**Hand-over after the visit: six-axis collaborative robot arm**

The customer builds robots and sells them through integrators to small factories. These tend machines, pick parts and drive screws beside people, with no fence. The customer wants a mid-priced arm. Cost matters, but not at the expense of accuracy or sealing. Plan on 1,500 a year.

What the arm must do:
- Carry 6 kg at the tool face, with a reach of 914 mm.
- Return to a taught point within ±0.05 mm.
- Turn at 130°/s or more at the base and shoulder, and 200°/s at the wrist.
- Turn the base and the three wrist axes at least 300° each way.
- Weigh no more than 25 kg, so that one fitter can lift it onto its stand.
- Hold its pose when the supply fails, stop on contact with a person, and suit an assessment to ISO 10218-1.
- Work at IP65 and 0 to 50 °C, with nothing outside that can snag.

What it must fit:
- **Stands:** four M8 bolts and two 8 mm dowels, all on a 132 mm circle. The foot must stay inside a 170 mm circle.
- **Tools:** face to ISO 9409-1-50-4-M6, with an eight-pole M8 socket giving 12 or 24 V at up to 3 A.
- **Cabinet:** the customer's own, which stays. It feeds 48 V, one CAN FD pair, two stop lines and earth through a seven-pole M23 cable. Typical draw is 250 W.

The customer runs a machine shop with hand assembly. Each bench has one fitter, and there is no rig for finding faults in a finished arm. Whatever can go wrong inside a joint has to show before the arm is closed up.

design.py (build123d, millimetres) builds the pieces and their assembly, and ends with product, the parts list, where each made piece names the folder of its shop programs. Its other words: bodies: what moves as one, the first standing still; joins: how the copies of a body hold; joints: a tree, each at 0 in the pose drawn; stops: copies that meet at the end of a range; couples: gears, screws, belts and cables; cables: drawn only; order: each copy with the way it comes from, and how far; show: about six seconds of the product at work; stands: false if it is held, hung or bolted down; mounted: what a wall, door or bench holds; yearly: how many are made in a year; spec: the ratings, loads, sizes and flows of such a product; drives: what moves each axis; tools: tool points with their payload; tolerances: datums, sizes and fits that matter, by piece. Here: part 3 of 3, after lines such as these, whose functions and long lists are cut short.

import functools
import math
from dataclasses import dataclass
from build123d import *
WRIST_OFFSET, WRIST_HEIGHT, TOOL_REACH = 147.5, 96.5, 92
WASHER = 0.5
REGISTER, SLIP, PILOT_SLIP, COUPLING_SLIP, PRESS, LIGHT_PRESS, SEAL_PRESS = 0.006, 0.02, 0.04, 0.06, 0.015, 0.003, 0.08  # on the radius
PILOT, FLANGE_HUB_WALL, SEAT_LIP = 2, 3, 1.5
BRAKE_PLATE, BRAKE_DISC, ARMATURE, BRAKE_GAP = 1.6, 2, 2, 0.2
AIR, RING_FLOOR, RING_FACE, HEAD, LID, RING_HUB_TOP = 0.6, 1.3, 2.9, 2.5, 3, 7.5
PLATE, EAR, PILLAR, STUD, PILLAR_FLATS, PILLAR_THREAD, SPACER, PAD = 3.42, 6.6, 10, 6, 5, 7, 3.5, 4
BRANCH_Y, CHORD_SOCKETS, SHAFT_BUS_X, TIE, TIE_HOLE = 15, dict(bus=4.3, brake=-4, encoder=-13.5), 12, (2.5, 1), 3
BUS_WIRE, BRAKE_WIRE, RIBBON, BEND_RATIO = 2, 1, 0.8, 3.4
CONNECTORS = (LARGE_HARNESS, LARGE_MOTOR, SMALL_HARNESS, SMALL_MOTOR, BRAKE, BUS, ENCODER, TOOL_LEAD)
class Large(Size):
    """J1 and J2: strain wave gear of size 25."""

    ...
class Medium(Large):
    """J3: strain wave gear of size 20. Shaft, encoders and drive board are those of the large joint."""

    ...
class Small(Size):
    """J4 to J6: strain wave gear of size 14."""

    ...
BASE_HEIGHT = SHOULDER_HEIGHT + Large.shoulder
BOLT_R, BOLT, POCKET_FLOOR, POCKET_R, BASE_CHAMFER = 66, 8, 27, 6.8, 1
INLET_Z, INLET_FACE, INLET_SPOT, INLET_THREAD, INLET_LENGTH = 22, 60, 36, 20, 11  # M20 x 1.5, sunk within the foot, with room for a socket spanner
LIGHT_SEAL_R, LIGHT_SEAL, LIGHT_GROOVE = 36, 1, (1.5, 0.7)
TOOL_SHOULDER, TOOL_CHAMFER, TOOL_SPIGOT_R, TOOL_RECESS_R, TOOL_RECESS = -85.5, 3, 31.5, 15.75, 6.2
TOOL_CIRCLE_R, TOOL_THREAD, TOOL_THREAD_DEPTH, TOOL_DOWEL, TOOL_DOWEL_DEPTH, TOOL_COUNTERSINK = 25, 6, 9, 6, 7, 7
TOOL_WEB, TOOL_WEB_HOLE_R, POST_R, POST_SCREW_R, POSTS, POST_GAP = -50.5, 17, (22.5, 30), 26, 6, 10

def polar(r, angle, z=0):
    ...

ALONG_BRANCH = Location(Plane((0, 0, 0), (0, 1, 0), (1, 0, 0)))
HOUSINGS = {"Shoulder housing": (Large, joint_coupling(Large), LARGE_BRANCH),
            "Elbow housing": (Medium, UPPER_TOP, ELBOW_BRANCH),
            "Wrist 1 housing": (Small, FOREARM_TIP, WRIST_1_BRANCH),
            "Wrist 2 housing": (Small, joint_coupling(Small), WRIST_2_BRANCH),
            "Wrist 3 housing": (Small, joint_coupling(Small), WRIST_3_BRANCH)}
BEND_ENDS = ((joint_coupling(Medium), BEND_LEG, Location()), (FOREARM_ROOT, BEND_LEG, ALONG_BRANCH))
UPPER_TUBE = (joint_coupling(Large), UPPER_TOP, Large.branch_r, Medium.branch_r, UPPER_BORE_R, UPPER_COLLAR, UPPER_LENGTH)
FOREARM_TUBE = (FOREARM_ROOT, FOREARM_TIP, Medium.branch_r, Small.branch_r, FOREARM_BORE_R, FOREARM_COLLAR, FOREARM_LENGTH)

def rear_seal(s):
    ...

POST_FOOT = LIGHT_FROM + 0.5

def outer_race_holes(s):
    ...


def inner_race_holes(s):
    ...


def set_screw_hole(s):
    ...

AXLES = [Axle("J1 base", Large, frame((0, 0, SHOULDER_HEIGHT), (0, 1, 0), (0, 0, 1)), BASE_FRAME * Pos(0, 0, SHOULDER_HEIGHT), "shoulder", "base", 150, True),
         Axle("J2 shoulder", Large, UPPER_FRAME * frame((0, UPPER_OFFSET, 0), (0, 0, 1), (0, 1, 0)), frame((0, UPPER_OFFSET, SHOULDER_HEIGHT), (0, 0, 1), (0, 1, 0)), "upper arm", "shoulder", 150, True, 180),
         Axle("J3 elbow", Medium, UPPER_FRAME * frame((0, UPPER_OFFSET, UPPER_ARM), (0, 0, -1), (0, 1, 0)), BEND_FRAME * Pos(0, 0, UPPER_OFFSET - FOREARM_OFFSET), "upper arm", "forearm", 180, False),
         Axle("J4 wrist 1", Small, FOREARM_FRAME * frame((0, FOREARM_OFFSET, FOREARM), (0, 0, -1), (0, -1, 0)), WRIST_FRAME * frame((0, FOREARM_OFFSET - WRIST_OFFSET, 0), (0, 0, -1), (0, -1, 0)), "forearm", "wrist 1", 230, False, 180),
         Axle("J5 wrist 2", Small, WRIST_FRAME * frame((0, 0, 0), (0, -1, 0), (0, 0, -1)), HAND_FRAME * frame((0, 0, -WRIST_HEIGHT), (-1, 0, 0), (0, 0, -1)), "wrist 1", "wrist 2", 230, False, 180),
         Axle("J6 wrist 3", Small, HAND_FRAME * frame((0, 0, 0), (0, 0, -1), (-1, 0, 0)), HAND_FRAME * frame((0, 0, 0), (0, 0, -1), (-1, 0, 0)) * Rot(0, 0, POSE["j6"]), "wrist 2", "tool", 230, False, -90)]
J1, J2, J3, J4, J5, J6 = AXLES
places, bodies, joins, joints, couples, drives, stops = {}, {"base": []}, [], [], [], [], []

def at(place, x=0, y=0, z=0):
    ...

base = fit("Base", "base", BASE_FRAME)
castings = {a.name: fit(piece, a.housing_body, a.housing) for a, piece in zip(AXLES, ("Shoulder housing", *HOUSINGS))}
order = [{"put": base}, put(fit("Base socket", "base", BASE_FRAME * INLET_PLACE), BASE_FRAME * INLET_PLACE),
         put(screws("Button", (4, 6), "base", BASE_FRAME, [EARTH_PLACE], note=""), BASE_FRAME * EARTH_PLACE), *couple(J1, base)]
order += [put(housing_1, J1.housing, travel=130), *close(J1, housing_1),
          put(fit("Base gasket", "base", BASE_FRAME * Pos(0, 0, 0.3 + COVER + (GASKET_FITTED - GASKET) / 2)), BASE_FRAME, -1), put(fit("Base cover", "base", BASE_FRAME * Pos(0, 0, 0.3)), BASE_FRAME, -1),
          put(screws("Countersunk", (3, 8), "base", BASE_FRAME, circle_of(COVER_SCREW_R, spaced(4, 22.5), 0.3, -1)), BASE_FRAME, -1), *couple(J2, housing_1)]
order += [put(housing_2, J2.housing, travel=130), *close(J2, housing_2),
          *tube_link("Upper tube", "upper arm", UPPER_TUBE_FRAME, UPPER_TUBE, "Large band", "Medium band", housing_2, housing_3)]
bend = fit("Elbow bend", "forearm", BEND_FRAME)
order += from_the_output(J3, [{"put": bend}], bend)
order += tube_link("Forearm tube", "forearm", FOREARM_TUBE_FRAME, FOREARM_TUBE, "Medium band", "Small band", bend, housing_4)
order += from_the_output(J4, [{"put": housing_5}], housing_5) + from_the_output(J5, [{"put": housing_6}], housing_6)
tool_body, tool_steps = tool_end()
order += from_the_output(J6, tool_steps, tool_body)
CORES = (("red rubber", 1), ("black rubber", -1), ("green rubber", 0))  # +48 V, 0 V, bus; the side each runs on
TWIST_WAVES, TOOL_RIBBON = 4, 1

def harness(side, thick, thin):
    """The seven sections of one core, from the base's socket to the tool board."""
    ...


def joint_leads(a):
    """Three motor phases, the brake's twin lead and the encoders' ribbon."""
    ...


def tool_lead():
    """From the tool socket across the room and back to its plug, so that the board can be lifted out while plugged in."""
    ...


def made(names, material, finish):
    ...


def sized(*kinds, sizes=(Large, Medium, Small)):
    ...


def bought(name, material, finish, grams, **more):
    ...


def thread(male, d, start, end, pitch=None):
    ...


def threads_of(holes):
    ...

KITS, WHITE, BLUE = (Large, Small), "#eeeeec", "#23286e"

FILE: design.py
pieces = {**made(["Base"], "aluminium 6061-T6", "polished aluminium"),
          **made([*HOUSINGS, "Elbow bend"], "aluminium A356", f"{WHITE} paint"),  # the foundry treats them to T6 before they are milled
          **made(["Upper tube", "Forearm tube", "Tool body", "Tool flange", *sized("front plate", "motor casing", "encoder housing"), *sized("cable tube", sizes=KITS)], "aluminium 6061-T6", "aluminium"),
          **made(sized("output flange"), "aluminium 7075-T6", "aluminium"),
          **made(["Base cover", *sized("carrier")], "aluminium 5052-H32", "aluminium"),
          **made(sized("cap"), "PC-ABS", f"{WHITE} plastic"), **made(["Light ring"], "PC", "#fbfbff plastic"),  # the ring is opal, and glows
          **made(["Base gasket", *sized("cap gasket")], "foam", "light grey rubber"),  # closed-cell EPDM
          **made(sized("thermal pad", sizes=KITS), "silicone", "grey rubber"),  # soft gap filler, 3 W/mK
          **made(sized("seam ring", "band"), "rubber NBR", f"{BLUE} plastic"), **made(sized("cable bush"), "rubber NBR", "black rubber"),
          **made(sized("slide ring"), "PTFE", "white plastic"),
          **made(sized("rotor shaft", sizes=KITS), "alloy steel 42CrMo4", "steel"), **made(sized("brake hub", sizes=KITS), "steel C45", "blackened steel"),
          **made([*sized("drive board", sizes=KITS), "Tool board"], "FR4", "green plastic")}
for s in (Large, Medium, Small):
    pieces |= {f"{s.name} flexspline": bought(s.gear, "steel", "steel", s.grams["flexspline"]),
               f"{s.name} circular spline": bought(s.gear, "steel", "steel", s.grams["ring"]),
               f"{s.name} wave generator": bought(s.gear, "steel", "steel", s.grams["cam"]),
               f"{s.name} crossed roller outer": bought(s.gear, "steel", "steel", s.grams["outer"], threads=threads_of(outer_race_holes(s))),
               f"{s.name} crossed roller inner": bought(s.gear, "steel", "steel", s.grams["inner"], threads=threads_of(inner_race_holes(s))),
               f"{s.name} motor stator": bought(s.motor, "steel", "copper", s.grams["stator"]),
               f"{s.name} motor rotor": bought(s.motor, "steel", "blackened steel", s.grams["rotor"])}
    brake = f"spring-applied disc brake {2 * s.brake_r:g} x {s.brake_height}, {s.holding} N m, hollow, coil 190 ohm: 48 V to lift, 1.5 W to hold"
    pieces |= {f"{s.name} brake {part}": bought(brake, "steel", finish, round(share * s.grams["brake"]))
               for part, finish, share in (("magnet", "zinc steel", 0.82), ("armature", "steel", 0.15), ("disc", "brown plastic", 0.03))}
for s, bearing, steady, rings, weight in ((Large, {"bought": "BEARING 6805"}, {"bought": "BEARING 6803"}, (17, 8), 2),
                                          (Small, {"bought": "BEARING 6803"}, bought("deep groove ball bearing 6701 ZZ, 12 x 18 x 4", "steel", "steel", 1.5), (6, 3), 1)):
    encoder = f"dual inductive encoder {2 * s.head_r:g} mm, absolute, 19 bit, two rings scanned all round by one read head, two channels, gap 0.3 to 1.1, 3.3 V"
    flanged = "flanged deep groove ball bearing F{} ZZ, {} x {} x {}, flange {} x {}".format(bearing["bought"].split()[1], *s.bearing, *s.bearing_flange)
    pieces |= {**{f"{s.name} {use} bearing {ring}": kind for use, kind in (("rotor", bearing), ("tube", steady)) for ring in ("outer", "inner")},
               **{f"{s.name} flanged bearing {ring}": bought(flanged, "steel", "steel", grams) for ring, grams in zip(("outer", "inner"), rings)},
               f"{s.name} rear lip seal": bought(f"rotary shaft seal {2 * s.journal_r:g} x {s.seal[0]} x {s.seal[1]}", "rubber FKM", "brown rubber", 1.5 * weight),
               f"{s.name} front lip seal": bought(f"rotary shaft seal {2 * s.shaft_r:g} x {s.nose_seal} x {s.seal[1]}", "rubber FKM", "brown rubber", 1.5 * weight),
               f"{s.name} wave spring": bought(f"crest-to-crest wave spring for a {s.bearing[1]} mm bore, {s.spring_free} free, {s.spring_solid} solid, {s.preload} N at {s.spring_room}", "spring steel", "steel", weight),
               f"{s.name} motor encoder ring": bought(f"inductive scale ring {2 * s.motor_ring_r:g} mm for the motor encoder", "aluminium", "dark grey plastic", 3 * weight),
               f"{s.name} output encoder ring": bought(f"inductive scale ring {2 * s.output_ring_r:g} mm for the output encoder, with hub", "aluminium", "dark grey plastic", 2.5 * weight, threads=threads_of([set_screw_hole(s)])),
               f"{s.name} encoder read head": bought(encoder, "FR4", "green plastic", 4 * weight),
               f"{s.name} cable tie": bought(f"cable tie {TIE[0]} x 100, heat stabilised", "PA6", "black plastic", 0.1)}
pieces |= {"Spacer": bought(f"round spacer 5.5 x 3.2 x {SPACER}", "aluminium", "aluminium", 0.15),
           "Sealing washer": bought(f"nylon washer 3.2 x 6 x {WASHER}, DIN 433", "PA6", "white plastic", 0.01),
           "Light ring seal": {"bought": f"ORING {2 * LIGHT_SEAL_R - LIGHT_SEAL}x{LIGHT_SEAL}"},
           "Base socket": bought("panel connector M23, 7 poles of 20 A with potted leads, IP67 with its seal, M20 x 1.5", "brass", "nickel", 55, threads=[thread(True, INLET_THREAD, [0, 0, 0], [0, 0, -INLET_LENGTH], 1.5)]),
           "Tool socket": bought("flange connector M8, 8 poles, 1.5 A a pole, IP67 with its seal", "brass", "nickel", 8),
           f"Standoff M3x{PILLAR}": bought(f"hexagon standoff M3 x {PILLAR}, male and female", "stainless steel 304", "steel", 1.5,
                                           threads=[thread(True, 3, [0, 0, 0], [0, 0, -STUD]), thread(False, 3, [0, 0, PILLAR], [0, 0, PILLAR - PILLAR_THREAD])])}
for c in CONNECTORS:
    finish = "yellow plastic" if "AMASS" in c.series else "black plastic" if "Micro-Fit" in c.series else "white plastic"
    pieces |= {f"{c.name} socket": bought(f"board connector {c.series}", "PA6", finish, c.grams), f"{c.name} plug": bought(f"cable plug {c.series}", "PA6", finish, c.grams)}
for kind, standard in (("Cap", "ISO4762"), ("Button", "ISO7380"), ("Countersunk", "ISO10642"), ("Set", "ISO4026")):
    pieces |= {name: {"bought": f"{standard} {name.split()[2].rstrip(',')}", **({"material": "stainless steel 304", "finish": "stainless steel"} if "stainless" in name else {})}
               for name in places if name.startswith(f"{kind} screw")}

# Supply and signals. The cabinet, with the fuse, the braking resistor, the stop button and its safety relay, is left out.
#   48 V, 5 A mean, 20 A for under a second: cabinet > base socket > red and black cores, plugged in and out of each drive board > tool board.
#     Up to J3 they are 16 AWG on XT30 (15 A, 30 A peak). Beyond it they are 18 AWG on Micro-Fit (8.5 A), and carry 7.2 A with three wrists and the tool at their ratings.
#   12 V, 0.1 A: step-down converter on each drive board > two stop switches in series > gate drivers, and through a divider the gate of the brake's second switch.
#   3.3 V, 0.25 A: step-down converter on each drive board > controller, monitor, oscillator, current amplifiers, bus transceivers, encoders.
#   12 or 24 V: step-down converter on the tool board > two electronic fuses of 1.5 A > two poles of the tool socket; 3 A with both. It draws 1.8 A from the 48 V.
#   Bus: two green twisted pairs of 28 AWG with no jacket, plugged in and out of each drive board. One pair is CAN FD, ended on the tool board.
#   Stop: the other two cores are the 24 V lines RUN A and RUN B from the safety relay. Each works one stop switch on every drive board, as does that board's monitor,
#     so that the stop button, a broken core or the monitor takes the gate supply away and drops the brake, whatever the controller does and whatever feeds the 48 V.
#   Each motor: three-phase bridge on its drive board > motor plug > yellow, blue and brown leads. J1 and J2 take 10 A, 13.5 A at peak, on MR30; the wrists 4 A at peak.
#   Each brake: 48 V and two low-side switches in series on its drive board > brake plug > orange twin lead; 0.25 A to lift, then pulsed down to 1.5 W.
#   Each pair of encoders: read head > ribbon > encoder plug; controller and monitor each clock one channel and read both.
#   Earth: cabinet > seventh pole and shell of the base socket > bare thread in the base. The screw at the foot takes a second lead.
# The leads come finished and tested: their plugs pass the cable tubes one by one, and the slit bushes go round the cores afterwards.
# All cores lie loose and have strands of 0.08. Under each drive board the bus is laced to the supply cores, so that their tie holds it too.
# A joint's turn spreads from the bush in its carrier through the open mouth of its cable tube to the next tie, or to the base socket's potting: over 160 mm (J5) to 590 (J3).
#   At J6 a second bush ends it after 84 mm; a full turn there takes up 1.1 mm of slack and shears a strand by 0.3%.
# The brake's pair, the bus and the two ribbons are drawn as one core each
cables = [{"d": d, "finish": finish, "through": points} for finish, side in CORES for d, points in harness(side, *((Large.wire, Small.wire) if side else (BUS_WIRE, BUS_WIRE)))]
cables += [{"d": d, "finish": finish, "through": points} for a in AXLES for d, finish, points in joint_leads(a)]
cables += [{"d": TOOL_RIBBON, "finish": "grey rubber", "through": tool_lead()}]


def fits(*seats, datums=(), faces=(), frame=Location()):
    """About the frame's axis: round seats as radius, height and ISO 286 band on the size as drawn; flat faces as radius, height and how far they may stray from the first datum."""
    spot = lambda r, z: at(frame, *polar(r, 98, z))
    return {"general": "ISO 2768-mK", **({"datums": [spot(*datum) for datum in datums]} if datums else {}),
            "features": [{"at": spot(r, z), "size": band, **({"position": true[0]} if true else {})} for r, z, band, *true in seats] + [{"at": spot(r, z), "place": stray} for r, z, stray in faces]}


def neck_fit(c, shoulder, frame=ALONG_BRANCH):
    return fits((c.fit_r - COUPLING_SLIP, shoulder + 2, "h8") if c.bore_r else (c.fit_r, shoulder + 1.5, "H8"), frame=frame)["features"]


tolerances = {"Tool flange": fits((TOOL_SPIGOT_R, TOOL_SHOULDER - 3, "h8"), (TOOL_RECESS_R, 3 - TOOL_REACH, "H7"), (POST_R[1] - SLIP, POST_FOOT - 1, "h7")),
              "Tool body": fits((Small.spigot_r, Small.shoulder + 1.5, "H8"), (POST_R[1], POST_FOOT - 1, "H7")),
              "Base": fits((Large.spigot_r, BASE_HEIGHT + 1.5, "H8")),
              "Elbow bend": {"general": "ISO 2768-mK", "features": [band for end in BEND_ENDS for band in neck_fit(*end)]}}
for name, (s, c, shoulder) in HOUSINGS.items():
    tolerances[name] = fits((s.gear_seat_r, s.ledge - 8, "H8"))
    tolerances[name]["features"] += neck_fit(c, shoulder)
for name, (root, tip, *_, length) in (("Upper tube", UPPER_TUBE), ("Forearm tube", FOREARM_TUBE)):
    tolerances[name] = fits((root.fit_r - COUPLING_SLIP, 2, "h8"), (tip.fit_r, length - 2, "H8"))
for s in (Large, Medium, Small):
    seal_r, floor = s.seal[0] / 2, s.head_foot + HEAD
    tolerances |= {f"{s.name} front plate": fits((s.race_r - REGISTER, s.gear_back - 0.5, "h6"), (s.seat_r, s.plate_top - 2, "H7", 0.02), (s.stator_r - REGISTER, s.plate_top + 0.8, "h6", 0.025), (seal_r, rear_seal(s) + 2, "H8"),
                                                 datums=[(s.race_r + 1, s.gear_back), (s.race_r - REGISTER, s.gear_back - 0.5)], faces=[(s.stator_r + 1, s.plate_top, 0.03), (seal_r, s.front_bearing, 0.03)]),
                   f"{s.name} motor casing": fits((s.stator_r, s.stack_foot, "H6"), (s.seat_r, s.hub_foot - 1, "H7", 0.025), (s.stator_r - PILOT_SLIP, s.back - 1.2, "h7", 0.05), (s.gear_r - COUPLING_SLIP, s.plate_top + 1.5, "h8"),
                                                  datums=[(s.stator_r + 1, s.plate_top), (s.stator_r, s.stack_foot)],
                                                  faces=[(s.seat_r + 1, s.casing_floor, 0.05), (s.seat_r - 1, s.back - SEAT_LIP, 0.05), (s.seat_r + 1, s.back, 0.05), (s.stator_r + 1.5, s.back - PILOT, 0.05)]),
                   f"{s.name} encoder housing": fits((s.stator_r, s.back - 0.5, "H7"), (s.head_r + SLIP, floor - 0.4, "H8", 0.03),
                                                     datums=[(s.stator_r + 1.5, s.back - PILOT), (s.stator_r, s.back - 0.5)], faces=[(s.output_ring_r, floor, 0.03)]),
                   f"{s.name} output flange": fits((s.ring_r, s.gear_face + 0.8, "H6"), (s.nose_seal / 2, s.gear_face - 2, "H8"), (s.tube_r, s.hub_end + 3, "JS7", 0.03), (s.spigot_r - COUPLING_SLIP, s.neck_end - 1, "h8"),
                                                   datums=[(s.spline_r, s.gear_face), (s.ring_r, s.gear_face + 0.8)])}
for s in KITS:  # the journals come to k5, and no bearing is pressed on both rings
    journal, shoulder = s.journal_r + LIGHT_PRESS, s.journal_r + 0.6
    tolerances |= {f"{s.name} rotor shaft": fits((s.shaft_r + s.cam_press, s.cam_top - 3, "js6", 0.01), (journal, s.plate_top - 2, "js5"), (journal, s.rear_bearing + 2, "js5", 0.01), (s.shaft_r + PRESS, s.back + 2, "js6"),
                                                 (s.magnet_seat_r - SLIP, 0, "h7"), (s.shaft_r - SLIP, s.gear_face - 2, "h8"), datums=[(shoulder, s.plate_top), (journal, s.plate_top - 2)], faces=[(shoulder, s.rear_bearing, 0.05)]),
                   f"{s.name} brake hub": fits((s.shaft_r, s.back + 2, "JS7"), (s.tube_bearing[1] / 2 - LIGHT_PRESS, s.tube_seat + 2, "JS7", 0.05),
                                               datums=[(s.shaft_r + 1, s.hub_foot), (s.shaft_r, s.back + 2)], faces=[(s.hub_r - 0.8, s.hub_top, 0.03)]),
                   f"{s.name} cable tube": fits((s.tube_r + PRESS, s.hub_end + 3, "js7"), (s.tube_r - REGISTER, s.tube_seat + 2, "h6"))}


def moves(*angles):
    return dict(zip((a.name for a in AXLES), angles))


product = {
    "name": "Six-axis collaborative robot arm", "yearly": 1500, "pieces": pieces, "bodies": bodies, "joins": joins, "joints": joints, "couples": couples,
    "drives": drives, "stops": stops, "cables": cables, "order": order, "tolerances": tolerances, "stands": False, "mounted": base,
    "tools": [{"on": "Tool flange-1", "at": at(J6.output, z=-TOOL_REACH), "payload_kg": 6}],
    "show": [{"move": {f"{a.name} brake": BRAKE_GAP for a in AXLES}, "light": True, "seconds": 0.3},
             {"move": moves(-60, 55, -25, -60, 16, 0), "seconds": 1.4}, {"move": moves(-60, 70, -25, -45, 16, 180), "seconds": 1},
             {"move": moves(20, 25, -40, 0, -70, 0), "seconds": 1.2}, {"move": moves(80, 65, -15, -40, 16, -190), "seconds": 1.4},
             {"move": moves(0, 0, 0, 0, 0, 0), "seconds": 1.4}],
    "spec": {"grams": 20000, "volts": 48, "watts": 250, "ip": 65, "celsius": [0, 50], "mates": [["Base-1", f"PCD {2 * BOLT_R}"], ["Tool flange-1", f"PCD {2 * TOOL_CIRCLE_R}"]]},
}
